Hand-over after the visit to a builder of small collaborative arms.

They need a compact strain wave joint actuator with its servo drive built in, 500 a year. Their present joint needs a separate drive in the arm's base, and the wiring keeps failing.

**Work**
- 5 kg on a 200 mm link: 10 N m rated, 36 N m peak for up to 2 s, 40 rpm, endless rotation.
- Ratio 101, which their controller is set up for.
- 48 V, 75 W continuous; CAN at 1 Mbit/s.
- The output angle must be known at switch-on, without a homing run.
- If the supply fails, the rated load may sink, but no faster than 60 degrees a second.

**Room and mass**
- At most 85 mm long. Apart from the leads, nothing may stand further than 42 mm from the axis.
- At most 1 kg with plugs.

**Their links, which stay as they are**
- Stator link: 57 mm bore, 7 mm wall, eight clearance holes for M3 on a 64 mm circle. With its screw heads it stands 10 mm proud of the joint face, and the moving link must clear it.
- Moving link: 36 mm H7 recess, 3.5 mm deep, and eight M3 clearance holes on a 44 mm circle, at 30 and 60 degrees in each quadrant.
- Their harness ends in an XT30 socket and a nine-pole D-sub socket (CAN low 2, ground 3, high 7), 180 mm from the joint. It has its own terminators.

**Surroundings**
- Workshop air up to 40 °C, with dust and splashes on the housing. The plugs lie dry inside the arm.
- No grease may reach the work.
- Fitters pull on the leads: 30 N on either one must do no harm.

**Cost**
- Works cost of about 800 euros. They would sooner give up extras than pay more.

## Design

## What 5 kg on a 200 mm link asks of the rotor

The load makes 5 x 9.81 x 0.2 = 9.8 N m, which the rated 10 N m covers. A fixed flexspline of 200 teeth in a turning circular spline of 202 gives 202 / 2 = 101, so the rotor runs at 4,040 rpm.

I assume 70% gear efficiency and 0.025 N m of seal drag. The motor then needs 10 / 101 / 0.7 + 0.025 = 0.17 N m rated and 0.53 N m peak. A bought frameless motor, 50 mm across with a 10 mm stack, gives 0.2 and 0.6 N m. At 0.08 N m/A it takes 2.1 and 6.7 A. Its back-EMF at full speed is 0.08 x 423 = 34 V. With 6.7 V across the 1 ohm winding that makes 41 V, under the 48 V supply.

## Gear, motor and drive within 85 mm

A motor beside the axis fails at once: 50 mm across and next to a 35 mm rim radius, it reaches 85 mm, and 42 mm is allowed. So everything stands on one line: gear in front, motor behind it, boards at the rear.

A cup gear with the output bearing ahead of it would put the bearing's 14.5 mm inner race in line with the rest. A hat gear's thin barrel, 34.8 mm outside, lies within the race's 36.6 mm bore instead. The length comes to 74 mm, from the pilot at z -15 to the cover at z 59. With the race in line it would be 88.5 mm.

## One set of screws through the rim

The cable outlet overhangs two of the eight link screws. From the rim's back to the cable block there are only 17.5 mm, and a screw from behind would need more than 29 mm to pass rim and link. So the screws go in from the front, through link, mounting ring, outer race and brim, into M3 threads in the body's 5 mm rim.

The peak torque asks for 36 / 0.032 = 1,125 N of friction. Eight screws at 2 kN and a friction of 0.15 give 2,400 N. The threads in the aluminium see about 2,000 / (0.7 x π x 3 x 5) = 61 MPa. Of the torque, the barrel behind the rim carries only the motor's 0.53 N m.

## Carrying the moving link

One crossed roller bearing takes radial, axial and tilting load. With the axis upright, 9.8 N m of tilt is a couple of 192 N across its 51 mm roller circle. The supplier must confirm the rating.

The output flange stands 12 mm ahead of the joint face, 2 mm clear of the stator link's screw heads. Four sunk M3 screws hold it, and the link adds eight, all into the steel inner race. At the 44 mm circle the peak is 36 / 0.022 = 1,640 N. The link's face is clamped by its own eight screws only, which hold 2,400 N by friction at 2 kN each.

## A rigid cam needs true registers

An Oldham coupling would forgive misalignment, but it adds pieces and play. I screw the cam straight to a collar of the motor shaft and pay with close fits: 0.005 mm of nominal play at the front registers and 0.01 mm at the body's spigot and the plate's rim. The cam may then stand about 0.01 mm off the axis, an estimate still to be tested. With the flange's bores at the top of H6 and the shaft at the bottom of js5 it could be (0.024 + 0.018 + 0.009) / 2 = 0.026 mm, so the gear's supplier must state what it bears.

The shaft runs in a 6800 bearing in the flange, preloaded by a wave washer, and a 6801 bonded in the bearing plate, which takes the cam's thrust of 52 N both ways. The shaft seal's lip runs at π x 0.022 x 67.3 = 4.7 m/s beside the winding, so it is FKM.

## Reading the output from the rear

A sensor at the flange would need wires past the greased gear. Instead a 5 mm encoder shaft, pressed into the flange, runs back through the hollow motor shaft and carries a disc magnet under the drive board. No wire crosses to the output, so rotation is endless.

A ten-pole ring magnet on the motor shaft gives commutation. It has no field on the axis, where the output's sensor stands.

## When the supply fails

A holding brake is the safe answer and an expensive one. The brief allows sinking, so the cost aim decides against it. Shorting the phases at full speed would drive up to 34 V / 1 ohm = 34 A, five times the peak current. The drive board therefore lays 5 ohms across the motor through a rectifier, without needing a supply, which gives about 5.5 A. I estimate that the rated load sinks at 30 degrees a second.

## Leads, heat and splashes

Cable glands about 20 mm long on the 29 mm barrel radius would pass the 42 mm limit. One moulded rubber bush holds both leads, shut in by barrel, cable block and cover. The leads leave slanting 40 degrees forward. Each jacket is bonded over about 98 mm², so 30 N makes 0.3 MPa. Inside, the cores lie in loops over their sockets.

Lip seals close the output and the shaft; O-rings and, at the mounting ring's spigot, retaining compound close the static joints. The six MOSFETs lie in one row under a pedestal of the cover, with a silicone pad between. The other heat leaves through the rim into the link.

## What is cut, moulded and bought

At 500 a year a 20,000 euro casting die adds 20 euros to each housing over two years, and the bores would still need machining. So body, ring, plate, flange and magnet hub are turned from aluminium 6061, and cover and cable block are milled. Steel for body and flange would add about 45 cm³ x 5.1 g = 230 g and pass 1 kg.

The motor shaft is 42CrMo4, with a hardened seal track and ground seats. The encoder shaft is turned from stainless 303. The bush is compression moulded in chloroprene. The boards are FR4: a round encoder board, a round drive board, and a small bus board with surge protection in the signal lead's sleeve. Gear, output bearing, motor, bearings, seals and plugs are bought.

## Assembly and service

1. Seal and stator go into the body.
2. Shaft, rotor, rear bearing, plate and ring magnet go in from behind as one spindle.
3. Flexspline, output bearing with mounting ring, circular spline and cam follow from the front.
4. The flange goes on last at the front. Its encoder shaft and magnet pass through their bearing, so it comes off again with the rear closed.
5. At the rear come the boards on brass pillars, the motor's plug, the cable block with its leads, and the cover.

The cover's four screws in the pillars get 0.15 N m only, because they pull on brass studs.

## Check against the brief

- **Torque and speed:** the motor meets both by the working above, at an assumed 70% efficiency. The gear's own rated and peak torque, and 4,040 rpm as a lasting input speed, are to be confirmed by its supplier. The rated torque leaves only 0.2 N m for the weight of the link itself, which an even 200 mm link uses up at 0.2 kg. The builder must give its mass; a heavier one needs more rated torque or a smaller load. The motor plug's contacts are rated 6.5 A and see 6.7 A for 2 s; to be tested. Unless their maker allows that, a plug with a higher rating must take its place.
- **Ratio 101, endless rotation, angle at switch-on:** met.
- **48 V and CAN at 1 Mbit/s:** provided for; bus to be tested.
- **75 W:** missed slightly. 70 W at the shaft, 4 W in the copper and 1 W for the logic make at least 75 W, before switching losses. Before release the buyer must either accept a lower speed at lasting full torque or provide a supply of more than 75 W. At the assumed 70% efficiency 38 rpm would do, with 0.166 x 402 = 67 W at the shaft and 3 W left for switching, but the input power measured at 10 N m must set the figure. The model still lacks both the lower speed and the larger supply.
- **Sinking under 60 degrees a second:** 30 estimated, to be tested. An axis that must not sink needs a brake or counterweight in the machine.
- **Length:** met, 74 mm.
- **Distance from the axis:** met, 37.9 mm at the cable block's corners.
- **Mass:** 0.79 kg estimated, to be weighed.
- **Links:** both patterns met; 2 mm between link and screw heads. The collar is held to h7, 56.97 to 57 mm after anodising; at a general ±0.3 mm it could come out too large for the 57 mm bore. That bore is given without a tolerance, so the builder must confirm that it is never under 57 mm.
- **Leads:** met, both over 200 mm, with the plugs asked for. The 30 N pull is to be tested.
- **Dust, splashes, grease:** to be tested. The plugs are not sealed.
- **40 °C air:** to be tested. About 34 W of heat must leave at full load and speed. At 10 W/m²K and 40 K above the air, the housing's 0.015 m² sheds only 6 W. The link must take the other 28 W, and how warm the joint then gets has still to be worked out with the builder.
- **Cost:** not costed; quotes for 500 a year must first be added up and set against the 800 euros. No holding brake, no casting dies and a bought gear set serve it.

design.py (build123d, millimetres) builds the pieces and their assembly, and ends with product, the parts list, where each made piece names the folder of its shop programs. Its other words: bodies: what moves as one, the first standing still; joins: how the copies of a body hold; joints: a tree, each at 0 in the pose drawn; couples: gears, screws, belts and cables; cables: drawn only; order: each copy with the way it comes from, and how far; show: about six seconds of the product at work; stands: false if it is held, hung or bolted down; mounted: what a wall, door or bench holds; part_of: the larger machine; in_place: wound, tied or threaded where it sits; yearly: how many are made in a year; spec: the ratings, loads, sizes and flows of such a product; drives: what moves each axis; tools: tool points with their payload; unit: two parts of one bought reducer or screw; tolerances: datums, sizes and fits that matter, by piece. Part 1 of 2:

FILE: design.py
"""Size 14 strain wave joint actuator with built-in servo drive: 48 V, CAN, ratio 101."""

import math

from build123d import *


# The round pieces share one datum: z runs along the axis, from the mounting ring's face to the rear; +x points to the cable block.
EDGE, LEAD, SMALL = 0.5, 0.3, 0.2  # chamfers: outer edges, lead-ins, narrow steps
SPIGOT_PLAY, BOND_GAP = 0.03, 0.04  # taken off the inner piece or added to the bore
# The registers that centre the rigid cam in the gear, H6/js5 at the front and IT6 spigots at the rear; all their play together lets it stand about 0.01 off the axis
FRONT_PLAY, REAR_PLAY = 0.005, 0.01
CLEAR_M3, CLEAR_M25, CLEAR_M2, CORE_M3, CORE_M25, CORE_M2 = 3.5, 2.7, 2.2, 2.5, 2.05, 1.6
SINK_M25, SINK_M2 = 5.6, 4.5  # countersinks of ISO 10642

# Fixed side: bolt pattern of the size 14 hat gear
# The link sits on the collar; its eight M3 screws go in from the front, through ring, outer race and brim, into threads in the body's rim
RIM_D, RIM_BACK = 70, 22.5
MOUNT_PCD, MOUNT_HOLES, MOUNT_ANGLE = 64, 8, 20
HALF_PITCH = 180 / MOUNT_HOLES
RING_BACK, COLLAR_D, COLLAR_BORE, COLLAR_FACE = 3, 57, 54.6, -7
RING_SPIGOT_D, RING_SPIGOT_END, RING_PRESS = 58.5, 5, 0.09
DOWEL_D, DOWEL_L, DOWEL_HOLE, DOWEL_DEPTH = 2, 6, 2.1, 2  # clocks the ring
UNIT_PCD, UNIT_CBORE_D, UNIT_SEAT = 63.5, 4.7, 20  # four screws from behind

# Output flange: bolt pattern of the size 14 hat gear, twelve places of which every third holds a screw
FLANGE_D, FLANGE_FACE, PILOT_D, PILOT_FACE = 54, -12, 36, -15
OUTPUT_PCD, OUTPUT_PLACES, FLANGE_CBORE_D, FLANGE_SEAT = 44, 12, 6, -8.8
SKIRT_END, FLANGE_FLOOR = 1.5, -11.3  # the skirt centres the flange on the circular spline
SPLINE_SCREW_ANGLE, HEAD_POCKET_D, HEAD_POCKET_DEPTH = 45, 4.7, 2.8

# Strain wave gear and crossed roller bearing, a matched set
FLEX_TEETH, SPLINE_TEETH = 200, 202
RATIO = SPLINE_TEETH / (SPLINE_TEETH - FLEX_TEETH)
SPLINE_D, SPLINE_BORE, SPLINE_FRONT, SPLINE_BACK = 50, 35.6, -6.5, -0.5
FLEX_BORE, FLEX_WALL, FLEX_TOOTH_D, FLEX_FRONT, FLEX_TOOTH_END = 34.2, 0.3, 35.5, -5.9, 1
BRIM_FRONT, BRIM_BACK, BRIM_BORE, DIAPHRAGM = 14.6, 17.5, 48, 14.9
CAM_LONG, CAM_OVAL, CAM_BORE, CAM_FRONT, CAM_BACK = 25.4, 0.7, 11, -5.2, 1
CAM_PCD, CAM_SEAT, FLEX_BALLS, FLEX_BALL_D = 17, -2.6, 19, 3.2
RACE_BORE, INNER_BORE, INNER_BACK, RACE_TAP = 52, 36.6, 14, 5.5
ROLLER_D, ROLLER_PCD, ROLLER_Z, ROLLERS = 4, 51, 9.7, 36
BRIM_REGISTER, SPLINE_REGISTER, REGISTER_L, REGISTER_WALL = 53.2, 48.2, 1.4, 1.1  # ground; they centre both splines on the bearing's races

# Seals: the size 14 gear's O-rings as bore and cord, their grooves as inside, outside and depth
BRIM_ORING, BRIM_GROOVE = (55, 1.2), (54.6, 57.8, 0.9)
SPLINE_ORING, SPLINE_GROOVE = (37.5, 0.6), (37.2, 39, 0.43)
OUTPUT_SEAL_D, OUTPUT_SEAL_W, OUTPUT_SEAL_Z = 56, 3, 2
SHAFT_SEAL_D, SHAFT_SEAL_W, SHAFT_SEAL_Z = 28, 4, 13.5
SEAL_PRESS = 0.25  # a lip seal's rubber jacket is this much over its bore
COVER_ORING, COVER_GLAND_D, COVER_GLAND_L = (53, 1), 54.55, 1.3  # on the cover's spigot, in a recess of the body's mouth
ROD_ORING, ROD_GROOVE_D, ROD_GROOVE_W = (3.3, 1), 3.4, 1.3  # under the encoder bearing's inner ring, which it seals and keeps from creeping

# Body
BODY_D, BODY_END, BAY_D, MOTOR_ROOM_D = 58, 56, 53, 48
NOSE_D, NOSE_BORE, NOSE_FACE, WALL_FRONT, WALL_BACK = 31, 24, 12.5, 15.8, 18.2
WINDOW_W, WINDOW_FRONT, WINDOW_BACK = 20, 42.6, 53  # the leads' plugs pass through it, and their bush closes it

# Frameless motor, 12 slots and 10 poles
STATOR_D, STACK_FRONT, STACK_L, END_TURN, AIR_GAP = 50, 21.5, 10, 2.5, 0.4
SLOTS, TOOTH_W, YOKE_BORE, SHOE_D, SLOT_GAP = 12, 3.6, 45, 33, 1.6
ROTOR_D, ROTOR_BORE, ROTOR_FRONT, ROTOR_L, POLES, MAGNET_T = 30, 20, 21, 11, 10, 2
WINDING_BACK = STACK_FRONT + STACK_L + END_TURN

# Ball bearings as bore, outside and width, and their front faces
FRONT_BEARING, FRONT_BEARING_Z = (10, 19, 5), -10.7
REAR_BEARING, REAR_BEARING_Z = (12, 21, 5), 33.5
SMALL_BEARING, SMALL_BEARING_Z = (5, 9, 3), 30
JOURNAL_PRESS = 0.01
FRONT_SEAT = FRONT_BEARING[1] + FRONT_PLAY  # this outer ring slides on its wave washer
REAR_SEAT, SMALL_SEAT = REAR_BEARING[1] + 0.02, SMALL_BEARING[1] + SPIGOT_PLAY  # bonded; the rear one takes the cam's thrust of 52 N both ways
SHIM = (10.1, 13, 0.5)  # between cam and front bearing, whose shoulder it is

# Motor shaft
SHAFT_D, WAIST_D, WAIST_FRONT, WAIST_BACK, WAIST_R = 22, 13, 7, 11.5, 0.5
SHOULDER_D, SHOULDER_FRONT, TAIL_D, TAIL_FRONT, SHAFT_END = 14, 32.5, 11.4, 40.3, 43.5
CLIP_D, CLIP_T, CLIP_GROOVE_W = 11.5, 1, 1.1
CLIP_Z = REAR_BEARING_Z + REAR_BEARING[2]
SHAFT_BORE, SHAFT_BORE_FRONT, NOSE_DRILL, TAIL_BORE = 8, 3, 6.5, 9.2

# Bearing plate
PLATE_FRONT, PLATE_BACK, BOSS_D, LIP_BORE, RELIEF_D, RELIEF_DEPTH = 35, 40, 27, 19, 38, 0.5
PLATE_SCREW_Z = (PLATE_FRONT + PLATE_BACK) / 2
PLATE_SCREW_ANGLE, PLATE_SCREW_SUNK, PLATE_TAP, PLATE_DRILL = 30, 0.2, 5, 6.5
NOTCH_W, NOTCH_X, CORNER_R = 17, -20.5, 2.5  # way for the motor's plug, 14.4 wide, through plate and boards

# Encoders
# The encoder shaft and its magnet pass through their bearing, so that the flange comes off with the rear closed
DRILL_PLAY, DISC_MAGNET, ROD_FRONT, ROD_END = 0.05, (4, 2), -13.8, 44
ROD_D, MAGNET_POCKET, MAGNET_FLOOR = SMALL_BEARING[0] - 0.01, DISC_MAGNET[0] + DRILL_PLAY, ROD_END - DISC_MAGNET[1]
ROD_GROOVE_Z = SMALL_BEARING_Z + SMALL_BEARING[2] / 2
# The shaft's head is pressed into the flange, H6/s6, and its ground face stands on the rim of the seat's floor, which squares the shaft
ROD_SEAT, ROD_PRESS, ROD_RELIEF_D, ROD_RELIEF = 12, 0.03, 8, ROD_FRONT - 0.1
ROD_HEAD_D, ROD_HEAD_BAND = ROD_SEAT + ROD_PRESS, [-0.002, 0.009]
# The ring magnet has the motor's ten poles, and so no field on the axis, where the output's sensor stands
RING_MAGNET, HUB_FLANGE_D = (14, 21, 2.5), 18

# Boards
POST_PCD, POST_ANGLE, POST_L, COVER_POST_L, POST_AF, POST_STUD = 44, 45, 5, 8, 4, 5
POST_TAP = {POST_L: 4.2, COVER_POST_L: 6}
BOARD_D, ENCODER_BOARD_T, ENCODER_BOARD_BORE, BOARD_T = 51.6, 1, 22, 1.6
ENCODER_TOP = PLATE_BACK + ENCODER_BOARD_T
DRIVE_Z = ENCODER_TOP + POST_L
DRIVE_TOP = DRIVE_Z + BOARD_T
FET_SIZE, FET_H, BRIDGE_X, BRIDGE_Y, PHASE_PITCH, FET_PITCH = 3.3, 1, -4.6, -3, 8.2, 4.1
FETS = [(BRIDGE_X, BRIDGE_Y + phase * PHASE_PITCH + side * FET_PITCH / 2) for phase in (-1, 0, 1) for side in (1, -1)]
PAD_W, PAD_L, PAD_T, PAD_SQUEEZE = 5, 25, 2, 0.45
BULK_AT, VENT_ROOM_D, VENT_ROOM_DEPTH = (2.9, 14.4), 12, 1.5  # the bulk capacitor, and the cover's recess over its vent
STACK_AT, STACK_SOCKET_H, STACK_HEADER_H = (-3, 18), 3.4, 1.3  # 2 x 4 stacking header, 1.27 pitch
SOCKET_X, SOCKET_Y, MOTOR_SOCKET_X, SOCKET_H = 19, 5.4, -13.3, 2  # the leads' sockets face inward, so that their cores lie in a service loop
# Molex Pico-Lock headers as ways, pitch, width, back and mouth
POWER_SOCKET, BUS_SOCKET, MOTOR_SOCKET = (2, 2, 8, -3.4, 4.2), (3, 1.5, 8.3, -2.8, 3.4), (6, 2, 16, -3.4, 4.2)
PLUG_IN, PLUG_OUT, PLUG_GRIP = 3.5, 1.5, 0.04

# Cable block, and the lug of the rear cover that closes it
BLOCK_W, BLOCK_OUT, BLOCK_R, BLOCK_FRONT, COVER_BACK = 34, 35, 3, 40, 59
BLOCK_SCREWS = [(30.5, 14), (30.5, -14)]
SADDLE_LAND, BLOCK_TAP = 24.5, 6.5
FOOT_W, FOOT_OUT, FOOT_FRONT, FOOT_TAP = 8, 32, 34.5, 5.5  # one screw through this foot and the barrel holds the block to the bearing plate
# The cover sits on the body's rim; its pillars end 0.4 short of it, and only draw it down
COVER_SPIGOT_L, COVER_BORE, PEDESTAL_R = 2.5, 50, 1
PEDESTAL_Z = DRIVE_TOP + FET_H + PAD_T - PAD_SQUEEZE
LEAD_D, LEAD_Y, LEAD_SLANT, LEAD_END_X, LEAD_END_Z = 7, 6.5, 40, 29.5, 47  # the leads leave slanting forward

# One bush holds both leads. Barrel, block and cover shut it in on all sides; the jackets are bonded in its bores and end on a step
BUSH_W, BUSH_OUT, BUSH_FRONT, BUSH_SQUEEZE, TONGUE_BORE = 23, 33.5, 41.3, 0.3, 54
JACKET_GRIP, CORE_HOLE, LEAD_HOLE, LEAD_HELD = 0.4, 3.5, 7.5, 6

# DE-9 plug to IEC 60807-3: x runs from its flange to the lead, y along the flange
DSUB_FLANGE, DSUB_SHELL, DSUB_REAR, DSUB_SCREWS = (30.8, 12.5, 0.8), (17.7, 9.1, 5.9), (19.2, 10.7, 4), 25
DSUB_PITCH, DSUB_ROWS, DSUB_SHEET = 2.77, 2.84, 0.4
HOOD_L, HOOD_W, HOOD_H, HOOD_R, HOOD_WALL = 35.5, 20.5, 7.5, 4, 1.5
EAR_L, EAR_W, EAR_H, TAB_L, TAB_W = 5.8, 31, 4.8, 2.8, 11
NECK_D, NECK_BORE, NECK_L = 9, 6.4, 1.5
HOOD_SCREWS, HOOD_SEAT, HOOD_HEX = [(24.7, 6.3), (24.7, -6.3)], 4.8, 5.4
PANEL_X, PANEL_L, PANEL_W, PANEL_DEPTH = 11.7, 7.5, 13, 0.5
LOCK_D, LOCK_SHANK, LOCK_TIP, LOCK_SEAT, CLIP_SHEET = 2.8, 2.1, -4.6, 7.8, 0.5  # 4-40 UNC

# XT30 plug: x runs from its mouth to the lead
XT_W, XT_T, XT_SHROUD, XT_L, XT_PITCH, XT_PIN = 10.2, 5.2, 6, 11, 5, 2

# Shrink sleeves as rows: x, centre y and z, thickness, height, corner radius; and the rows at which they crease
SLEEVE_WALL = 0.5
BUS_BOARD = (49, 20)
SIGNAL_SLEEVE = [
    (-57.2, 0.5, -5.9, 6.8, 6.8, 3.3), (-51.6, 0, -4.7, 6.8, 6.8, 3.3), (-47, 0, -4.2, 7, 8.5, 3.2), (-41, 0, -3, 8, 11.5, 3.6), (-35, 0, -2.3, 9, 13, 4),
    (-30, 0, -1, 10.5, 17, 4.5), (-25, 0, 0, 12, 21, 5), (24.5, 0, 0, 12, 21, 5), (27, 0, -0.6, 11, 18.5, 4.6), (29, 0, -1.8, 10, 15, 4.2),
    (34.5, 0, -1.2, 9, 14, 4), (41, 0, 0.3, 8, 14, 3.5), (47, 0, 1.2, 8, 13, 3.5)]
SIGNAL_CREASES = [0, 1, 4, 6, 7, 9, 12]
POWER_SLEEVE = [
    (5, 0, 0, 6.2, 11.2, 1), (11, 0, 0, 6.2, 11.2, 1), (11.8, 0, 0, 6, 9.2, 1.8), (17, -1.2, 0, 5.9, 7.6, 2.4), (24, -3.2, 0, 5.8, 7, 2.5),
    (33.5, -5.7, 0.2, 6.2, 7.2, 2.8), (40, -7.3, 1, 8.3, 8.1, 3.8), (52, -10.3, 1.8, 8.3, 8.1, 3.8)]
POWER_CREASES = [0, 1, 2, 3, 6, 7]
JACKET_IN_POWER_SLEEVE, JACKET_IN_SIGNAL_SLEEVE = (41, -7.5, 1.1), (36, 0, -0.5)

BLOCK_ANGLE, OUTPUT_ANGLE = 222.5, 12.5
AXIS = Pos(0, 0, RIM_D / 2) * Rot(-90, 0, 0) * Rot(0, 0, -BLOCK_ANGLE)
OUTPUT = AXIS * Rot(0, 0, OUTPUT_ANGLE)
DSUB = Pos(-196, -84.7, 15.7) * Rot(0, 0, 25) * Rot(0, -3, 0)
BULGE = Pos(-117, -43, 14.3) * Rot(0, 0, 30) * Rot(0, 9, 0)
XT30 = Pos(-184.5, -107, 5.3) * Rot(0, 0, 42) * Rot(0, -3, 0)

# Half sections of the turned pieces: diameter, z and, where the corner is broken, its chamfer
FLANGE_SECTION = [
    (0, PILOT_FACE), (PILOT_D, PILOT_FACE, EDGE), (PILOT_D, FLANGE_FACE), (FLANGE_D, FLANGE_FACE, LEAD), (FLANGE_D, SKIRT_END, LEAD),
    (SPLINE_D + FRONT_PLAY, SKIRT_END, LEAD), (SPLINE_D + FRONT_PLAY, SPLINE_FRONT), (FRONT_SEAT, SPLINE_FRONT, LEAD), (FRONT_SEAT, FLANGE_FLOOR),
    (ROD_SEAT, FLANGE_FLOOR, SMALL), (ROD_SEAT, ROD_FRONT), (ROD_RELIEF_D, ROD_FRONT), (ROD_RELIEF_D, ROD_RELIEF), (0, ROD_RELIEF)]
RING_SECTION = [
    (COLLAR_BORE, COLLAR_FACE, SMALL), (COLLAR_D, COLLAR_FACE, LEAD), (COLLAR_D, 0), (RIM_D, 0, EDGE), (RIM_D, RING_BACK, SMALL),
    (RING_SPIGOT_D + RING_PRESS, RING_BACK), (RING_SPIGOT_D + RING_PRESS, RING_SPIGOT_END, LEAD), (OUTPUT_SEAL_D, RING_SPIGOT_END, LEAD),
    (OUTPUT_SEAL_D, OUTPUT_SEAL_Z), (COLLAR_BORE, OUTPUT_SEAL_Z)]
BODY_SECTION = [
    (NOSE_BORE, NOSE_FACE, SMALL), (NOSE_D, NOSE_FACE, EDGE), (NOSE_D, WALL_FRONT), (BRIM_BORE - REAR_PLAY, WALL_FRONT, LEAD),
    (BRIM_BORE - REAR_PLAY, BRIM_BACK), (RIM_D, BRIM_BACK, LEAD), (RIM_D, RIM_BACK, EDGE), (BODY_D, RIM_BACK), (BODY_D, BODY_END, LEAD),
    (COVER_GLAND_D, BODY_END, LEAD), (COVER_GLAND_D, BODY_END - COVER_GLAND_L), (BAY_D, BODY_END - COVER_GLAND_L, SMALL),
    (BAY_D, PLATE_FRONT), (STATOR_D + BOND_GAP, PLATE_FRONT, LEAD), (STATOR_D + BOND_GAP, STACK_FRONT),
    (MOTOR_ROOM_D, STACK_FRONT), (MOTOR_ROOM_D, WALL_BACK, 1), (SHAFT_SEAL_D, WALL_BACK, EDGE), (SHAFT_SEAL_D, SHAFT_SEAL_Z), (NOSE_BORE, SHAFT_SEAL_Z)]
PLATE_SECTION = [
    (REAR_SEAT, REAR_BEARING_Z, LEAD), (BOSS_D, REAR_BEARING_Z, LEAD), (BOSS_D, PLATE_FRONT), (BAY_D - REAR_PLAY, PLATE_FRONT, LEAD),
    (BAY_D - REAR_PLAY, PLATE_BACK, LEAD), (RELIEF_D + 2 * RELIEF_DEPTH, PLATE_BACK), (RELIEF_D, PLATE_BACK - RELIEF_DEPTH),
    (LIP_BORE, PLATE_BACK - RELIEF_DEPTH, SMALL), (LIP_BORE, CLIP_Z), (REAR_SEAT, CLIP_Z)]
FRONT_JOURNAL, REAR_JOURNAL = FRONT_BEARING[0] + JOURNAL_PRESS, REAR_BEARING[0] + JOURNAL_PRESS
CAM_SEAT_D, ROTOR_SEAT_D, CAM_SEAT_FRONT = CAM_BORE - FRONT_PLAY, ROTOR_BORE - BOND_GAP, CAM_FRONT + SMALL
SMALL_SEAT_END = SMALL_BEARING_Z + SMALL_BEARING[2]
SHAFT_SECTION = [
    (NOSE_DRILL, FRONT_BEARING_Z), (FRONT_JOURNAL, FRONT_BEARING_Z, LEAD), (FRONT_JOURNAL, CAM_SEAT_FRONT), (CAM_SEAT_D, CAM_SEAT_FRONT, SMALL),
    (CAM_SEAT_D, CAM_BACK), (SHAFT_D, CAM_BACK, EDGE), (SHAFT_D, ROTOR_FRONT, SMALL), (ROTOR_SEAT_D, ROTOR_FRONT), (ROTOR_SEAT_D, SHOULDER_FRONT, EDGE),
    (SHOULDER_D, SHOULDER_FRONT), (SHOULDER_D, REAR_BEARING_Z, SMALL), (REAR_JOURNAL, REAR_BEARING_Z), (REAR_JOURNAL, TAIL_FRONT), (TAIL_D, TAIL_FRONT),
    (TAIL_D, SHAFT_END, LEAD), (TAIL_BORE, SHAFT_END, LEAD), (TAIL_BORE, SMALL_SEAT_END + LEAD), (SMALL_SEAT, SMALL_SEAT_END), (SMALL_SEAT, SMALL_BEARING_Z), (SHAFT_BORE, SMALL_BEARING_Z),
    (SHAFT_BORE, SHAFT_BORE_FRONT), (NOSE_DRILL, SHAFT_BORE_FRONT)]
ROD_SECTION = [
    (0, ROD_FRONT), (ROD_HEAD_D, ROD_FRONT, LEAD), (ROD_HEAD_D, FLANGE_FLOOR, SMALL), (ROD_D, FLANGE_FLOOR), (ROD_D, ROD_END, SMALL),
    (MAGNET_POCKET, ROD_END), (MAGNET_POCKET, MAGNET_FLOOR), (0, MAGNET_FLOOR)]
HUB_SHOULDER = TAIL_FRONT + RING_MAGNET[2]
HUB_SECTION = [
    (TAIL_D + BOND_GAP, TAIL_FRONT, SMALL), (RING_MAGNET[0] - BOND_GAP, TAIL_FRONT, LEAD), (RING_MAGNET[0] - BOND_GAP, HUB_SHOULDER),
    (HUB_FLANGE_D, HUB_SHOULDER), (HUB_FLANGE_D, SHAFT_END + LEAD, SMALL), (TAIL_D + BOND_GAP, SHAFT_END + LEAD)]


def chamfered(section):
    """The corners of a half section as radius and z, a list for each, with its chamfer worked out."""
    points = [Vector(corner[0] / 2, corner[1]) for corner in section]
    out = []
    for k, (corner, here) in enumerate(zip(section, points)):
        ways = [(points[(k + step) % len(points)] - here).normalized() * corner[2] for step in (-1, 1)] if len(corner) > 2 else [Vector()]
        out.append([((here + way).X, (here + way).Y) for way in ways])
    return out


def half_section(section):
    with BuildSketch(Plane.XZ) as sketch:
        with BuildLine():
            Polyline([point for corner in chamfered(section) for point in corner], close=True)
        make_face()
    return sketch.sketch


def band(inside, outside, front, back, edge=0):
    """The half section of a plain ring."""
    broken = (edge,) if edge else ()
    return half_section([(d, z, *(broken if d else ())) for d, z in ((inside, front), (outside, front), (outside, back), (inside, back))])


def circle_of(pcd, count, start=0):
    return [(pcd / 2 * math.cos(math.radians(start + 360 * k / count)), pcd / 2 * math.sin(math.radians(start + 360 * k / count))) for k in range(count)]


def discs(places, d, z):
    with BuildSketch(Plane.XY.offset(z)) as sketch:
        with Locations(*places):
            Circle(d / 2)
    return sketch.sketch


MOUNTS, UNIT_SCREWS = circle_of(MOUNT_PCD, MOUNT_HOLES, MOUNT_ANGLE), circle_of(UNIT_PCD, 4, MOUNT_ANGLE + HALF_PITCH)
DOWEL_AT = circle_of(MOUNT_PCD, 1, MOUNT_ANGLE - HALF_PITCH)[0]
OUTPUT_HOLES = circle_of(OUTPUT_PCD, OUTPUT_PLACES)
FLANGE_SCREWS, SPLINE_SCREWS = OUTPUT_HOLES[::3], circle_of(OUTPUT_PCD, 4, SPLINE_SCREW_ANGLE)
CAM_SCREWS, POSTS = circle_of(CAM_PCD, 4, 45), circle_of(POST_PCD, 4, POST_ANGLE)
PLATE_SCREW_ANGLES = [PLATE_SCREW_ANGLE + 90 * k for k in range(4)]


def radial(angle, radius):
    """The place of a plate screw, its z pointing outward."""
    return Rot(0, 0, angle) * Pos(radius, 0, PLATE_SCREW_Z) * Rot(0, 90, 0)


def lead_end(side):
    """Where a lead's jacket ends, its z pointing out along the lead."""
    return Pos(LEAD_END_X, side * LEAD_Y, LEAD_END_Z) * Rot(0, 90 + LEAD_SLANT, 0)


def window(x, less=0):
    with BuildSketch(Plane.YZ.offset(x)) as sketch:
        with Locations((0, (WINDOW_FRONT + WINDOW_BACK) / 2)):
            RectangleRounded(WINDOW_W - 2 * less, WINDOW_BACK - WINDOW_FRONT - 2 * less, CORNER_R - less)
    return sketch.sketch


def wire_notch(z):
    with BuildSketch(Plane.XY.offset(z)) as sketch:
        with Locations((NOTCH_X, 0)):
            RectangleRounded(NOTCH_W, NOTCH_W, CORNER_R, align=(Align.MAX, Align.CENTER))
    return sketch.sketch


# Made pieces

def make_output_flange():
    with BuildPart() as flange:
        revolve(half_section(FLANGE_SECTION), Axis.Z)
        extrude(discs(OUTPUT_HOLES, CLEAR_M3, FLANGE_FACE), SPLINE_FRONT - FLANGE_FACE, mode=Mode.SUBTRACT)
        extrude(discs(FLANGE_SCREWS, FLANGE_CBORE_D, FLANGE_FACE), FLANGE_SEAT - FLANGE_FACE, mode=Mode.SUBTRACT)
        mouths = flange.edges().filter_by(GeomType.CIRCLE).filter_by_position(Axis.Z, FLANGE_FACE - SMALL, FLANGE_FACE + SMALL)
        chamfer([e for e in mouths if e.radius < FLANGE_CBORE_D], SMALL)
        # The heads of the circular spline's screws stand in these pockets and clock the flange
        extrude(discs(SPLINE_SCREWS, HEAD_POCKET_D, SPLINE_FRONT), -HEAD_POCKET_DEPTH, mode=Mode.SUBTRACT)
    return flange.part


def make_mounting_ring():
    with BuildPart() as ring:
        revolve(half_section(RING_SECTION), Axis.Z)
        with Locations(*[Pos(x, y, 0) * Rot(180, 0, 0) for x, y in MOUNTS]):
            CounterSinkHole(CLEAR_M3 / 2, CLEAR_M3 / 2 + LEAD, RING_BACK, 90)
        extrude(discs([DOWEL_AT], DOWEL_HOLE, RING_BACK), -DOWEL_DEPTH, mode=Mode.SUBTRACT)
    return ring.part


def make_body():
    with BuildPart() as body:
        revolve(half_section(BODY_SECTION), Axis.Z)
        revolve(band(*BRIM_GROOVE[:2], BRIM_BACK, BRIM_BACK + BRIM_GROOVE[2]), Axis.Z, mode=Mode.SUBTRACT)
        extrude(discs(MOUNTS, 3, BRIM_BACK), RIM_BACK - BRIM_BACK, mode=Mode.SUBTRACT)  # M3
        with Locations(*[(x, y, RIM_BACK) for x, y in UNIT_SCREWS]):
            CounterBoreHole(CLEAR_M25 / 2, UNIT_CBORE_D / 2, RIM_BACK - UNIT_SEAT, RIM_BACK - BRIM_BACK)
        with Locations(*[radial(angle, BODY_D / 2 - PLATE_SCREW_SUNK) for angle in PLATE_SCREW_ANGLES]):
            CounterSinkHole(CLEAR_M25 / 2, SINK_M25 / 2, BODY_D - BAY_D, 90)
        with Locations(radial(0, BODY_D / 2)):
            Hole(CLEAR_M25 / 2, BODY_D - BAY_D)
        extrude(window(0), BODY_D, mode=Mode.SUBTRACT)
    return body.part


def make_bearing_plate():
    with BuildPart() as plate:
        revolve(half_section(PLATE_SECTION), Axis.Z)
        extrude(wire_notch(PLATE_FRONT), PLATE_BACK - PLATE_FRONT, mode=Mode.SUBTRACT)
        extrude(discs(POSTS, 2.5, PLATE_FRONT), PLATE_BACK - PLATE_FRONT, mode=Mode.SUBTRACT)
        with Locations(*[radial(angle, BAY_D / 2) for angle in PLATE_SCREW_ANGLES]):
            CounterBoreHole(CORE_M25 / 2, 2.5 / 2, PLATE_TAP, PLATE_DRILL)
        with Locations(radial(0, BAY_D / 2)):
            CounterBoreHole(CORE_M25 / 2, 2.5 / 2, FOOT_TAP, FOOT_TAP + PLATE_DRILL - PLATE_TAP)
    return plate.part


def cover_outline():
    with BuildSketch() as outline:
        Circle(BODY_D / 2)
        RectangleRounded(BLOCK_OUT, BLOCK_W, BLOCK_R, align=(Align.MIN, Align.CENTER))
        fillet([v for v in outline.vertices() if abs(math.hypot(v.X, v.Y) - BODY_D / 2) < 0.01 and v.X > 0], BLOCK_R)
    return outline.sketch


def pad_outline():
    with BuildSketch() as outline:
        RectangleRounded(PAD_W, PAD_L, PEDESTAL_R)
    return outline.sketch


def make_rear_cover():
    spigot, face = BAY_D - 2 * SPIGOT_PLAY, BODY_END - COVER_SPIGOT_L
    with BuildPart() as cover:
        extrude(Pos(0, 0, BODY_END) * cover_outline(), COVER_BACK - BODY_END)
        chamfer(cover.edges().group_by(Axis.Z)[-1], EDGE)
        chamfer(cover.edges().group_by(Axis.Z)[0], LEAD)
        revolve(half_section([(COVER_BORE, BODY_END), (COVER_BORE, face), (spigot, face, LEAD), (spigot, BODY_END)]), Axis.Z)
        # The pedestal takes the MOSFETs' heat
        extrude(Pos(BRIDGE_X, BRIDGE_Y, BODY_END) * pad_outline(), PEDESTAL_Z - BODY_END)
        # The recess leaves the bulk capacitor room to vent
        extrude(discs([BULK_AT], VENT_ROOM_D, BODY_END), VENT_ROOM_DEPTH, mode=Mode.SUBTRACT)
        for places, hole, sink in ((POSTS, CLEAR_M25, SINK_M25), (BLOCK_SCREWS, CLEAR_M2, SINK_M2)):
            with Locations(*[(x, y, COVER_BACK) for x, y in places]):
                CounterSinkHole(hole / 2, sink / 2, COVER_BACK - BODY_END, 90)
    return cover.part


def on_barrel(out, width, radius, barrel=BODY_D):
    """The outline of something that stands on the barrel."""
    with BuildSketch() as outline:
        RectangleRounded(out, width, radius, align=(Align.MIN, Align.CENTER))
        Circle(barrel / 2, mode=Mode.SUBTRACT)
        Rectangle(2 * SADDLE_LAND, BODY_D, mode=Mode.SUBTRACT)
    return outline.sketch


def make_cable_block():
    with BuildPart() as block:
        extrude(Pos(0, 0, BLOCK_FRONT) * on_barrel(BLOCK_OUT, BLOCK_W, BLOCK_R), BODY_END - BLOCK_FRONT)
        for end, size in ((0, EDGE), (-1, LEAD)):
            chamfer([e for e in block.edges().group_by(Axis.Z)[end] if e.center().X > BODY_D / 2 + 1 or abs(e.center().Y) > BLOCK_W / 2 - 0.01], size)
        extrude(Pos(0, 0, FOOT_FRONT) * on_barrel(FOOT_OUT, FOOT_W, 1), BLOCK_FRONT - FOOT_FRONT)
        extrude(Pos(0, 0, BUSH_FRONT) * on_barrel(BUSH_OUT, BUSH_W, CORNER_R, BAY_D), BODY_END - BUSH_FRONT, mode=Mode.SUBTRACT)
        with Locations(*[(x, y, BODY_END) for x, y in BLOCK_SCREWS]):
            CounterBoreHole(CORE_M2 / 2, 2 / 2, BLOCK_TAP, BODY_END - BLOCK_FRONT)
        with Locations(radial(0, FOOT_OUT)):
            Hole(CLEAR_M25 / 2, FOOT_OUT - SADDLE_LAND)
        with Locations(*[lead_end(side) * Rot(180, 0, 0) for side in (1, -1)]):
            Hole(LEAD_HOLE / 2, BLOCK_W)
    return block.part


def bush_blank():
    """The bush without its bores, as large as it is before barrel and cover squeeze it."""
    with BuildPart() as blank:
        extrude(window(SADDLE_LAND - 1, SMALL), BODY_D / 2 - SADDLE_LAND + 1)
        extrude(discs([(0, 0)], TONGUE_BORE, BUSH_FRONT), BODY_END - BUSH_FRONT, mode=Mode.SUBTRACT)
        extrude(Pos(0, 0, BUSH_FRONT) * on_barrel(BUSH_OUT, BUSH_W, CORNER_R, BODY_D - 2 * BUSH_SQUEEZE), BODY_END + BUSH_SQUEEZE - BUSH_FRONT)
    return blank.part


def make_lead_bush():
    """Its z runs out along the leads, from the ends of their jackets."""
    with BuildPart() as bush:
        with Locations(lead_end(0).inverse()):
            add(bush_blank())
        with Locations((0, LEAD_Y, BUSH_W), (0, -LEAD_Y, BUSH_W)):
            CounterBoreHole(CORE_HOLE / 2, (LEAD_D - JACKET_GRIP) / 2, BUSH_W, 2 * BUSH_W)
    return bush.part


def make_motor_shaft():
    with BuildPart() as shaft:
        revolve(half_section(SHAFT_SECTION), Axis.Z)
        revolve(half_section([(WAIST_D, WAIST_FRONT), (SHAFT_D - 2 * EDGE, WAIST_FRONT), (SHAFT_D, WAIST_FRONT - EDGE), (SHAFT_D, WAIST_BACK + EDGE),
                              (SHAFT_D - 2 * EDGE, WAIST_BACK), (WAIST_D, WAIST_BACK)]), Axis.Z, mode=Mode.SUBTRACT)
        fillet([e for e in shaft.edges().filter_by(GeomType.CIRCLE) if abs(e.radius - WAIST_D / 2) < 0.01], WAIST_R)
        revolve(band(CLIP_D, SHOULDER_D, CLIP_Z, CLIP_Z + CLIP_GROOVE_W), Axis.Z, mode=Mode.SUBTRACT)  # DIN 471
        extrude(discs(CAM_SCREWS, 2.5, CAM_BACK), WAIST_FRONT - CAM_BACK, mode=Mode.SUBTRACT)
    return shaft.part


def turned(section):
    with BuildPart() as piece:
        revolve(half_section(section), Axis.Z)
    return piece.part


def make_encoder_shaft():
    with BuildPart() as shaft:
        revolve(half_section(ROD_SECTION), Axis.Z)
        revolve(band(ROD_GROOVE_D, ROD_SEAT, ROD_GROOVE_Z - ROD_GROOVE_W / 2, ROD_GROOVE_Z + ROD_GROOVE_W / 2), Axis.Z, mode=Mode.SUBTRACT)
    return shaft.part


def make_magnet_hub():
    return turned(HUB_SECTION)


def round_board(thickness, bore=0):
    with BuildPart() as board:
        with BuildSketch():
            Circle(BOARD_D / 2)
            add(wire_notch(0), mode=Mode.SUBTRACT)
            add(discs(POSTS, CLEAR_M25, 0), mode=Mode.SUBTRACT)
            if bore:
                Circle(bore / 2, mode=Mode.SUBTRACT)
        extrude(amount=thickness)
    return board.part


def make_drive_board():
    return round_board(BOARD_T)


def make_encoder_board():
    return round_board(ENCODER_BOARD_T, ENCODER_BOARD_BORE)


BUS_WIRE_X, BUS_WIRE_PITCH, BUS_WIRE_HOLE = 15, 3, 1
BUS_WIRES = [(side * BUS_WIRE_X, k * BUS_WIRE_PITCH) for side in (1, -1) for k in (1, 0, -1)]


def make_bus_board():
    with BuildPart() as board:
        with BuildSketch():
            RectangleRounded(*BUS_BOARD, 1)
            add(discs(BUS_WIRES, BUS_WIRE_HOLE, 0), mode=Mode.SUBTRACT)
        extrude(amount=BOARD_T)
    return board.part


def make_thermal_pad():
    with BuildPart() as pad:
        extrude(pad_outline(), PAD_T)
    return pad.part



def make_flexspline():
    outside, bell = FLEX_BORE + 2 * FLEX_WALL, 1
    with BuildPart() as hat:
        revolve(half_section([
            (FLEX_BORE, FLEX_FRONT), (FLEX_TOOTH_D, FLEX_FRONT, SMALL), (FLEX_TOOTH_D, FLEX_TOOTH_END), (outside, FLEX_TOOTH_END + 1), (outside, DIAPHRAGM, bell),
            (BRIM_BORE, DIAPHRAGM), (BRIM_BORE, BRIM_FRONT), (RIM_D, BRIM_FRONT, SMALL), (RIM_D, BRIM_BACK, SMALL), (BRIM_BORE, BRIM_BACK, LEAD),
            (BRIM_BORE, DIAPHRAGM + FLEX_WALL), (FLEX_BORE, DIAPHRAGM + FLEX_WALL, bell + SMALL)]), Axis.Z)
        spigot, tip = BRIM_REGISTER - FRONT_PLAY, BRIM_FRONT - REGISTER_L
        revolve(half_section([(spigot - 2 * REGISTER_WALL, BRIM_FRONT), (spigot - 2 * REGISTER_WALL, tip), (spigot, tip, SMALL), (spigot, BRIM_FRONT)]), Axis.Z)
        extrude(discs(MOUNTS, CLEAR_M3, BRIM_FRONT), BRIM_BACK - BRIM_FRONT, mode=Mode.SUBTRACT)
        extrude(discs(UNIT_SCREWS, CLEAR_M25, BRIM_FRONT), BRIM_BACK - BRIM_FRONT, mode=Mode.SUBTRACT)
    return hat.part


def make_circular_spline():
    with BuildPart() as spline:
        revolve(half_section([
            (SPLINE_BORE, SPLINE_FRONT, LEAD), (SPLINE_D, SPLINE_FRONT, LEAD), (SPLINE_D, SPLINE_BACK + REGISTER_L, SMALL),
            (SPLINE_REGISTER, SPLINE_BACK + REGISTER_L, SMALL), (SPLINE_REGISTER, SPLINE_BACK), (SPLINE_BORE, SPLINE_BACK, LEAD)]), Axis.Z)
        for z in (SPLINE_FRONT, SPLINE_BACK - SPLINE_GROOVE[2]):
            revolve(band(*SPLINE_GROOVE[:2], z, z + SPLINE_GROOVE[2]), Axis.Z, mode=Mode.SUBTRACT)
        extrude(discs(OUTPUT_HOLES, CLEAR_M3, SPLINE_FRONT), SPLINE_BACK - SPLINE_FRONT, mode=Mode.SUBTRACT)
        extrude(discs(SPLINE_SCREWS, CLEAR_M25, SPLINE_FRONT), SPLINE_BACK - SPLINE_FRONT, mode=Mode.SUBTRACT)
    return spline.part


def oval(long, z):
    with BuildSketch(Plane.XY.offset(z)) as sketch:
        Ellipse(long / 2, (long - CAM_OVAL) / 2)
    return sketch.sketch


def make_wave_cam():
    with BuildPart() as cam:
        extrude(oval(CAM_LONG, CAM_FRONT), CAM_BACK - CAM_FRONT)
        revolve(half_section([(0, CAM_FRONT), (CAM_BORE, CAM_FRONT), (CAM_BORE, CAM_BACK - LEAD), (CAM_BORE + 2 * LEAD, CAM_BACK), (0, CAM_BACK)]), Axis.Z, mode=Mode.SUBTRACT)
        extrude(discs(CAM_SCREWS, CLEAR_M25, CAM_FRONT), CAM_BACK - CAM_FRONT, mode=Mode.SUBTRACT)
        extrude(discs(CAM_SCREWS, UNIT_CBORE_D, CAM_FRONT), CAM_SEAT - CAM_FRONT, mode=Mode.SUBTRACT)
    return cam.part


def make_flexible_bearing():
    outside, ring, width = FLEX_BORE - 2 * SPIGOT_PLAY, 0.8, 6
    front, track = CAM_FRONT - LEAD, (CAM_LONG + outside) / 2
    with BuildPart() as bearing:
        extrude(oval(outside, front), width)
        extrude(oval(outside - 2 * ring, front), width, mode=Mode.SUBTRACT)
        extrude(oval(CAM_LONG + 2 * ring, front), width)
        extrude(oval(CAM_LONG, front), width, mode=Mode.SUBTRACT)
        with Locations(*[(x, y * (track - CAM_OVAL) / track, front + width / 2) for x, y in circle_of(track, FLEX_BALLS)]):
            Sphere(FLEX_BALL_D / 2)
    return bearing.part


def raceway():
    reach = ROLLER_D / math.sqrt(2)
    return half_section([(ROLLER_PCD - 2 * reach, ROLLER_Z), (ROLLER_PCD, ROLLER_Z - reach), (ROLLER_PCD + 2 * reach, ROLLER_Z), (ROLLER_PCD, ROLLER_Z + reach)])


def make_outer_race():
    step, recess = RING_SPIGOT_END + SMALL, BRIM_FRONT - REGISTER_L - SMALL
    with BuildPart() as race:
        revolve(half_section([
            (RACE_BORE, step), (RING_SPIGOT_D, step), (RING_SPIGOT_D, RING_BACK, LEAD), (RIM_D, RING_BACK, SMALL), (RIM_D, BRIM_FRONT, SMALL),
            (BRIM_REGISTER, BRIM_FRONT, SMALL), (BRIM_REGISTER, recess), (RACE_BORE, recess)]), Axis.Z)
        revolve(raceway(), Axis.Z, mode=Mode.SUBTRACT)
        revolve(band(*BRIM_GROOVE[:2], BRIM_FRONT - BRIM_GROOVE[2], BRIM_FRONT), Axis.Z, mode=Mode.SUBTRACT)
        extrude(discs(MOUNTS, CLEAR_M3, RING_BACK), BRIM_FRONT - RING_BACK, mode=Mode.SUBTRACT)
        extrude(discs(UNIT_SCREWS, 2.5, BRIM_FRONT), -RACE_TAP - 1.5, mode=Mode.SUBTRACT)
        extrude(discs([DOWEL_AT], DOWEL_D, RING_BACK), DOWEL_L - DOWEL_DEPTH + EDGE, mode=Mode.SUBTRACT)
    return race.part


def make_inner_race():
    spigot, step = SPLINE_REGISTER - FRONT_PLAY, SPLINE_BACK + REGISTER_L + SMALL
    with BuildPart() as race:
        revolve(half_section([
            (INNER_BORE, SPLINE_BACK, LEAD), (spigot, SPLINE_BACK, SMALL), (spigot, step), (SPLINE_D, step, LEAD),
            (SPLINE_D, INNER_BACK, LEAD), (INNER_BORE, INNER_BACK, LEAD)]), Axis.Z)
        revolve(raceway(), Axis.Z, mode=Mode.SUBTRACT)
        extrude(discs(OUTPUT_HOLES, 3, SPLINE_BACK), RACE_TAP + 1, mode=Mode.SUBTRACT)
        extrude(discs(SPLINE_SCREWS, 2.5, SPLINE_BACK), RACE_TAP + 1, mode=Mode.SUBTRACT)
    return race.part


def make_crossed_rollers():
    with BuildPart() as rollers:
        revolve(band(ROLLER_PCD - 0.8, ROLLER_PCD + 0.8, ROLLER_Z - 1.2, ROLLER_Z + 1.2), Axis.Z)  # the spacers
        with Locations(*[Rot(0, 0, 360 * k / ROLLERS) * Pos(ROLLER_PCD / 2, 0, ROLLER_Z) * Rot(0, 45 * (-1) ** k, 0) for k in range(ROLLERS)]):
            Cylinder(ROLLER_D / 2 - 0.01, ROLLER_D - SMALL)
    return rollers.part


# Bought: the frameless motor

def make_stator():
    with BuildPart() as stack:
        with BuildSketch(Plane.XY.offset(STACK_FRONT)):
            Circle(SHOE_D / 2)
            with PolarLocations(SHOE_D / 2, SLOTS, 180 / SLOTS):
                Rectangle(SHOE_D - ROTOR_D, SLOT_GAP, mode=Mode.SUBTRACT)
            with PolarLocations(0, SLOTS):
                Rectangle((YOKE_BORE + STATOR_D) / 4, TOOTH_W, align=(Align.MIN, Align.CENTER))
            Circle(ROTOR_D / 2 + AIR_GAP, mode=Mode.SUBTRACT)
        extrude(amount=STACK_L)
        revolve(half_section([(YOKE_BORE, STACK_FRONT), (STATOR_D, STACK_FRONT, LEAD), (STATOR_D, STACK_FRONT + STACK_L), (YOKE_BORE, STACK_FRONT + STACK_L)]), Axis.Z)
    return stack.part


def make_winding():
    coil_w, coil_in, coil_out = 8.4, SHOE_D / 2 + SMALL, YOKE_BORE / 2 - 0.6
    with BuildPart() as winding:
        with BuildSketch(*[Plane.YZ.rotated((0, 0, 360 * k / SLOTS)).offset(coil_in) for k in range(SLOTS)]):
            with Locations((0, STACK_FRONT + STACK_L / 2)):
                RectangleRounded(coil_w, STACK_L + 2 * END_TURN, END_TURN + EDGE)
                Rectangle(TOOTH_W, STACK_L, mode=Mode.SUBTRACT)
        extrude(amount=coil_out - coil_in)
        revolve(band(2 * coil_out - 1, MOTOR_ROOM_D, WINDING_BACK - 1.8, WINDING_BACK - SMALL), Axis.Z)  # star point, phase leads and thermistor
    return winding.part


def make_rotor():
    with BuildPart() as rotor:
        with BuildSketch(Plane.XY.offset(ROTOR_FRONT)):
            Circle(ROTOR_D / 2)
            with PolarLocations(ROTOR_D / 2, POLES):
                Rectangle(2 * MAGNET_T, 1.2, mode=Mode.SUBTRACT)
        extrude(amount=ROTOR_L)
        revolve(half_section([(0, ROTOR_FRONT), (ROTOR_BORE + 2 * LEAD, ROTOR_FRONT), (ROTOR_BORE, ROTOR_FRONT + LEAD), (ROTOR_BORE, ROTOR_FRONT + ROTOR_L), (0, ROTOR_FRONT + ROTOR_L)]), Axis.Z, mode=Mode.SUBTRACT)
    return rotor.part


# Bought: bearings, seals and small parts

def ring_split(bore, outside):
    return bore + 0.32 * (outside - bore)


def make_inner_ring(bore, outside, width):
    return turned([(bore, 0, LEAD), (ring_split(bore, outside), 0), (ring_split(bore, outside), width), (bore, width, LEAD)])


def make_outer_ring(bore, outside, width):
    """With the balls and their seals, which stand back from the faces."""
    seal, land = ring_split(bore, outside) + SMALL, outside - 0.3 * (outside - bore)
    return turned([(seal, LEAD), (land, LEAD), (land, 0), (outside, 0, LEAD), (outside, width, LEAD), (land, width), (land, width - LEAD), (seal, width - LEAD)])


def make_lip_seal(shaft, outside, width):
    """Its back stands on z = 0, and its lip, spread by the shaft, points to +z."""
    outside += SEAL_PRESS
    return turned([(shaft + 1, 0), (outside, 0, SMALL), (outside, width, SMALL), (outside - 1.8, width), (outside - 1.8, 1), (shaft + 2.4, 1),
                   (shaft + 2, width - EDGE), (shaft + 0.8, width - EDGE), (shaft, width - 1), (shaft, width - 1.3)])


def make_o_ring(bore, cord):
    with BuildPart() as ring:
        Torus((bore + cord) / 2, cord / 2)
    return ring.part


def plain_ring(inside, outside, width, edge=0):
    with BuildPart() as ring:
        revolve(band(inside, outside, 0, width, edge), Axis.Z)
    return ring.part


def make_wave_washer():
    return plain_ring(15.5, FRONT_BEARING[1] - 0.4, FRONT_BEARING_Z - FLANGE_FLOOR)


def make_circlip():
    with BuildPart() as clip:
        with BuildSketch():
            with Locations((-0.4, 0)):
                Circle(CLIP_D / 2 + 1.3)
            with Locations((7.1, 1.9), (7.1, -1.9)):
                Circle(1.5)
                Circle(0.7, mode=Mode.SUBTRACT)
            Circle(CLIP_D / 2, mode=Mode.SUBTRACT)
            Rectangle(CLIP_D, 1.2, align=(Align.MIN, Align.CENTER), mode=Mode.SUBTRACT)
        extrude(amount=CLIP_T)
    return clip.part


def hexagon(across_flats, z, turn=0):
    with BuildSketch(Plane.XY.offset(z)) as sketch:
        RegularPolygon(across_flats / 2, 6, major_radius=False, rotation=turn)
    return sketch.sketch


def make_cap_screw(d, length):
    head, key = {2.5: (4.5, 2), 3: (5.5, 2.5)}[d]
    with BuildPart() as screw:
        revolve(half_section([(0, -length), (d, -length, LEAD), (d, 0), (head, 0), (head, d, d / 10), (0, d)]), Axis.Z)
        extrude(hexagon(key, d), -0.55 * d, mode=Mode.SUBTRACT)
    return screw.part


def make_countersunk_screw(d, length):
    head, key = {2: (SINK_M2, 1.3), 2.5: (SINK_M25, 1.5)}[d]
    with BuildPart() as screw:
        revolve(half_section([(0, -length), (d, -length, d / 10), (d, (d - head) / 2), (head, 0), (0, 0)]), Axis.Z)
        extrude(hexagon(key, 0), -0.44 * d, mode=Mode.SUBTRACT)
    return screw.part


def pan_screw(shank, head, height):
    """shank: its half section up to the head."""
    with BuildPart() as screw:
        revolve(half_section([*shank, (head, 0), (head, height), (0, height)]), Axis.Z)
        fillet(screw.edges().group_by(Axis.Z)[-1], 0.55 * height)
        with BuildSketch(Plane.XY.offset(height)):
            Rectangle(0.55 * head, 0.6)
            Rectangle(0.6, 0.55 * head)
        extrude(amount=-1.2, mode=Mode.SUBTRACT)
    return screw.part


def make_hood_screw():
    return pan_screw([(0, -12), (2.5, -12, LEAD), (2.5, 0)], 5, 2.1)


def make_locking_screw():
    """Its thread is thicker than its shank, and keeps it in the hood."""
    return pan_screw([(0, LOCK_TIP - LOCK_SEAT), (LOCK_D, LOCK_TIP - LOCK_SEAT, LEAD), (LOCK_D, -LOCK_SEAT), (LOCK_SHANK, -LOCK_SEAT), (LOCK_SHANK, 0)], 4.4, 2)


def make_hood_nut():
    with BuildPart() as nut:
        extrude(hexagon(5, 0), 2)
        Hole(2.5 / 2)
    return nut.part

def make_standoff(length):
    with BuildPart() as post:
        extrude(hexagon(POST_AF, 0), length)
        revolve(half_section([(0, -POST_STUD), (2.5, -POST_STUD, LEAD), (2.5, 0), (0, 0)]), Axis.Z)
        extrude(discs([(0, 0)], 2.5, length), -POST_TAP[length], mode=Mode.SUBTRACT)
    return post.part


# Bought: what stands on the boards

FLAT = (Align.CENTER, Align.CENTER, Align.MIN)


def make_mosfet():
    with BuildPart() as package:
        Box(FET_SIZE, FET_SIZE, FET_H, align=FLAT)
    return package.part


def plug_nose(socket, play):
    """The section across a plug, with the rib that keys it."""
    ways, pitch, _, _, mouth = socket
    with BuildSketch(Plane.YZ.offset(mouth)) as sketch:
        with Locations((0, SOCKET_H / 2)):
            Rectangle(ways * pitch + 1 + play, 1.3 + play)
        with Locations((ways * pitch / 2 + 0.7, SOCKET_H / 2 - 0.3)):
            Rectangle(0.6 + play, 0.7 + play)
    return sketch.sketch


def make_socket(socket):
    _, _, width, back, mouth = socket
    with BuildPart() as header:
        with Locations(((back + mouth) / 2, 0)):
            Box(mouth - back, width, SOCKET_H, align=FLAT)
        extrude(plug_nose(socket, 0), -PLUG_IN, mode=Mode.SUBTRACT)
    return header.part


def make_plug(socket):
    ways, pitch, _, _, mouth = socket
    with BuildPart() as plug:
        extrude(plug_nose(socket, PLUG_GRIP), -PLUG_IN)
        with Locations((mouth + PLUG_OUT / 2, 0, 0.1)):
            Box(PLUG_OUT, ways * pitch + 2.4, SOCKET_H - 0.1, align=FLAT)
    return plug.part


def stack_pins(z):
    with BuildSketch(Plane.XY.offset(z)) as sketch:
        with GridLocations(1.27, 1.27, 2, 4):
            Rectangle(0.4, 0.4)
    return sketch.sketch


def make_stack_socket():
    with BuildPart() as socket:
        Box(3, 5.4, STACK_SOCKET_H, align=FLAT)
        extrude(stack_pins(STACK_SOCKET_H), -2.8, mode=Mode.SUBTRACT)
    return socket.part


def make_stack_header():
    with BuildPart() as header:
        Box(3.4, 5.1, STACK_HEADER_H, align=FLAT)
        extrude(stack_pins(STACK_HEADER_H), 2.7)
    return header.part


# Bought: the ends of the leads

def d_shape(width, height, x):
    with BuildSketch(Plane.YZ.offset(x)) as sketch:
        Trapezoid(width + 1, height, 80)
        fillet(sketch.vertices(), 0.28 * height)
    return sketch.sketch


def make_dsub_shell():
    length, width, sheet = DSUB_FLANGE
    with BuildPart() as shell:
        with BuildSketch(Plane.YZ):
            RectangleRounded(length, width, 1)
            with GridLocations(DSUB_SCREWS, 0, 2, 1):
                Circle(3.05 / 2, mode=Mode.SUBTRACT)
        extrude(amount=-sheet)
        extrude(d_shape(*DSUB_SHELL[:2], -sheet), -DSUB_SHELL[2])
        extrude(d_shape(*DSUB_REAR[:2], 0), DSUB_REAR[2])
        with Locations(*[(-3.8, y, side * (DSUB_SHELL[1] / 2 - 0.7)) for y in (-3.8, 0, 3.8) for side in (1, -1)]):
            Sphere(1.1)  # earthing dimples
        extrude(d_shape(DSUB_SHELL[0] - 2 * DSUB_SHEET, DSUB_SHELL[1] - 2 * DSUB_SHEET, 0), 2 * DSUB_SHELL[2], both=True, mode=Mode.SUBTRACT)
    return shell.part


DSUB_PINS = [((k - 2) * DSUB_PITCH, -DSUB_ROWS / 2) for k in range(5)] + [((k - 1.5) * DSUB_PITCH, DSUB_ROWS / 2) for k in range(4)]
DSUB_CUP_END = DSUB_REAR[2] + 3


def make_dsub_insert():
    with BuildPart() as insert:
        extrude(d_shape(DSUB_SHELL[0] - 2 * DSUB_SHEET, DSUB_SHELL[1] - 2 * DSUB_SHEET, -DSUB_FLANGE[2]), DSUB_FLANGE[2] + DSUB_REAR[2])
        for d, amount in ((1, -DSUB_SHELL[2]), (1.6, DSUB_CUP_END)):  # pins and solder cups
            with BuildSketch(Plane.YZ):
                with Locations(*DSUB_PINS):
                    Circle(d / 2)
            extrude(amount=amount)
    return insert.part


def make_hood_half():
    """It lies on its parting face."""
    ahead = (Align.MIN, Align.CENTER, Align.MIN)
    with BuildPart() as hood:
        with BuildSketch() as plan:
            Rectangle(HOOD_L, HOOD_W, align=ahead[:2])
            fillet(plan.vertices().group_by(Axis.X)[-1], HOOD_R)
        extrude(amount=HOOD_H)
        fillet([e for e in hood.edges().group_by(Axis.Z)[-1] if e.center().X > 0], 1)
        Box(EAR_L, EAR_W, EAR_H, align=ahead)
        with BuildSketch(Plane.XY.offset(HOOD_H)) as tab:
            Rectangle(TAB_L, TAB_W, align=(Align.MAX, Align.CENTER))
            fillet(tab.vertices().group_by(Axis.X)[0], 0.8)
        extrude(amount=DSUB_SHELL[1] / 2 + 0.6 - HOOD_H)
        with BuildSketch(Plane.YZ.offset(HOOD_L)):
            Circle(NECK_D / 2)
            split(bisect_by=Plane.XZ, keep=Keep.BOTTOM)
        extrude(amount=NECK_L)
        with Locations((-DSUB_FLANGE[2], 0)):
            Box(DSUB_FLANGE[2], DSUB_FLANGE[0], DSUB_FLANGE[1] / 2, align=ahead, mode=Mode.SUBTRACT)
        Box(DSUB_REAR[2] + SMALL, DSUB_REAR[0] + SMALL, DSUB_REAR[1] / 2 + 0.05, align=ahead, mode=Mode.SUBTRACT)
        with BuildSketch() as room:
            Rectangle(HOOD_L - HOOD_WALL, HOOD_W - 2 * HOOD_WALL, align=ahead[:2])
            fillet(room.vertices().group_by(Axis.X)[-1], HOOD_R - HOOD_WALL)
            with Locations(*HOOD_SCREWS):
                Circle(HOOD_HEX / 2 + 1.1, mode=Mode.SUBTRACT)
        extrude(amount=HOOD_H - HOOD_WALL, mode=Mode.SUBTRACT)
        with BuildSketch(Plane.YZ.offset(HOOD_L + NECK_L)):
            Circle(NECK_BORE / 2)
        extrude(amount=-NECK_L - HOOD_R, mode=Mode.SUBTRACT)
        with BuildSketch(Plane.YZ):
            with GridLocations(DSUB_SCREWS, 0, 2, 1):
                Circle(LOCK_SHANK / 2 + 0.1)
        extrude(amount=EAR_L, mode=Mode.SUBTRACT)
        for x, y in HOOD_SCREWS:
            extrude(Pos(x, y) * hexagon(HOOD_HEX, HOOD_SEAT, 30), HOOD_H, mode=Mode.SUBTRACT)
            loft([Pos(x, y) * hexagon(HOOD_HEX + 2 * flare, HOOD_H - EDGE + flare, 30) for flare in (0, EDGE)], mode=Mode.SUBTRACT)
        extrude(discs(HOOD_SCREWS, CLEAR_M25, 0), HOOD_SEAT, mode=Mode.SUBTRACT)
        with Locations((PANEL_X, 0, HOOD_H - PANEL_DEPTH)):
            Box(PANEL_L, PANEL_W, PANEL_DEPTH, align=FLAT, mode=Mode.SUBTRACT)
    return hood.part


def make_screw_clip():
    """A channel under the locking screw's head, whose legs stand on the hood's ear."""
    height, width = LOCK_SEAT - EAR_L, DSUB_SCREWS - HOOD_W - SMALL
    with BuildPart() as clip:
        with Locations((0, -width / 2)):
            Box(2 * EAR_H, width + 1, height, align=(Align.CENTER, Align.MIN, Align.MIN))
        fillet(clip.edges().filter_by(Axis.Y).group_by(Axis.Z)[-1], 1)
        Box(2 * (EAR_H - CLIP_SHEET), 2 * width, height - CLIP_SHEET, align=FLAT, mode=Mode.SUBTRACT)
        Hole(LOCK_SHANK / 2 + 0.05)
    return clip.part


def xt_section(x, less=0):
    """Square at the plus pole and cut off at the minus pole, which keys the plug."""
    with BuildSketch(Plane.YZ.offset(x)) as sketch:
        Rectangle(XT_T - 2 * less, XT_W - 2 * less)
        chamfer(sketch.vertices().group_by(Axis.Y)[0], 1.3 - less / 2)
        fillet(sketch.vertices().group_by(Axis.Y)[-1], EDGE)
    return sketch.sketch


def make_xt30_housing():
    with BuildPart() as housing:
        extrude(xt_section(0), XT_L)
        extrude(xt_section(0, 0.5), XT_SHROUD, mode=Mode.SUBTRACT)
        with BuildSketch(Plane.YZ):
            with GridLocations(0, XT_PITCH, 1, 2):
                Circle(XT_PIN / 2)
        extrude(amount=XT_L, mode=Mode.SUBTRACT)
    return housing.part


def make_xt30_pin():
    return turned([(0, 1), (XT_PIN, 1, 0.4), (XT_PIN, XT_L + 2), (0, XT_L + 2)])


def sleeve_section(row, wall):
    x, y, z, thick, high, radius = row
    with BuildSketch(Plane.YZ.offset(x)) as sketch:
        with Locations((y, z)):
            RectangleRounded(thick - 2 * wall, high - 2 * wall, radius - wall)
    return sketch.sketch


def make_sleeve(rows, creases):
    with BuildPart() as sleeve:
        for wall, mode in ((0, Mode.ADD), (SLEEVE_WALL, Mode.SUBTRACT)):
            for first, last in zip(creases, creases[1:]):
                loft([sleeve_section(row, wall) for row in rows[first:last + 1]], mode=mode)
    return sleeve.part


# Places

def forward(x, y, z):
    """A screw that is driven from the front."""
    return Pos(x, y, z) * Rot(180, 0, 0)


POWER_AT, BUS_AT = [Pos(SOCKET_X, side * SOCKET_Y, DRIVE_TOP) * Rot(0, 0, 180) for side in (-1, 1)]
MOTOR_AT = Pos(MOTOR_SOCKET_X, 0, DRIVE_TOP) * Rot(0, 0, 180)
HOOD = DSUB * Rot(90, 0, 0)  # z points out of the near half
BUS_BOARD_AT = BULGE * Rot(90, 0, 0) * Pos(0, 0, -BOARD_T / 2)
LOCKS = [HOOD * Rot(turn, 0, 0) * Pos(0, DSUB_SCREWS / 2, 0) * Rot(0, 90, 0) for turn in (0, 180)]

if __name__ == "__main__":
    brim_o_ring, spline_o_ring = make_o_ring(*BRIM_ORING), make_o_ring(*SPLINE_ORING)
    flange_screw, long_screw, short_screw = make_cap_screw(3, 12), make_cap_screw(2.5, 10), make_cap_screw(2.5, 8)
    plate_screw, cover_screw, block_screw = make_countersunk_screw(2.5, 6), make_countersunk_screw(2.5, 8), make_countersunk_screw(2, 8)
    board_standoff, cover_standoff, mosfet = make_standoff(POST_L), make_standoff(COVER_POST_L), make_mosfet()
    hood_half, hood_screw, hood_nut = make_hood_half(), make_hood_screw(), make_hood_nut()
    locking_screw, screw_clip, xt30_pin = make_locking_screw(), make_screw_clip(), make_xt30_pin()
    assembly = Compound(children=[
        AXIS * make_body(),  # Body-1
        AXIS * make_mounting_ring(),  # Mounting ring-1
        AXIS * make_bearing_plate(),  # Bearing plate-1
        AXIS * make_rear_cover(),  # Rear cover-1
        AXIS * make_cable_block(),  # Cable block-1
        AXIS * lead_end(0) * make_lead_bush(),  # Lead bush-1
        OUTPUT * make_output_flange(),  # Output flange-1
        AXIS * make_motor_shaft(),  # Motor shaft-1
        OUTPUT * make_encoder_shaft(),  # Encoder shaft-1
        AXIS * make_magnet_hub(),  # Magnet hub-1
        AXIS * Pos(0, 0, PLATE_BACK) * make_encoder_board(),  # Encoder board-1
        AXIS * Pos(0, 0, DRIVE_Z) * make_drive_board(),  # Drive board-1
        AXIS * Pos(BRIDGE_X, BRIDGE_Y, PEDESTAL_Z - PAD_T) * make_thermal_pad(),  # Thermal pad-1
        BUS_BOARD_AT * make_bus_board(),  # Bus board-1
        AXIS * make_flexspline(),  # Flexspline-1
        OUTPUT * make_circular_spline(),  # Circular spline-1
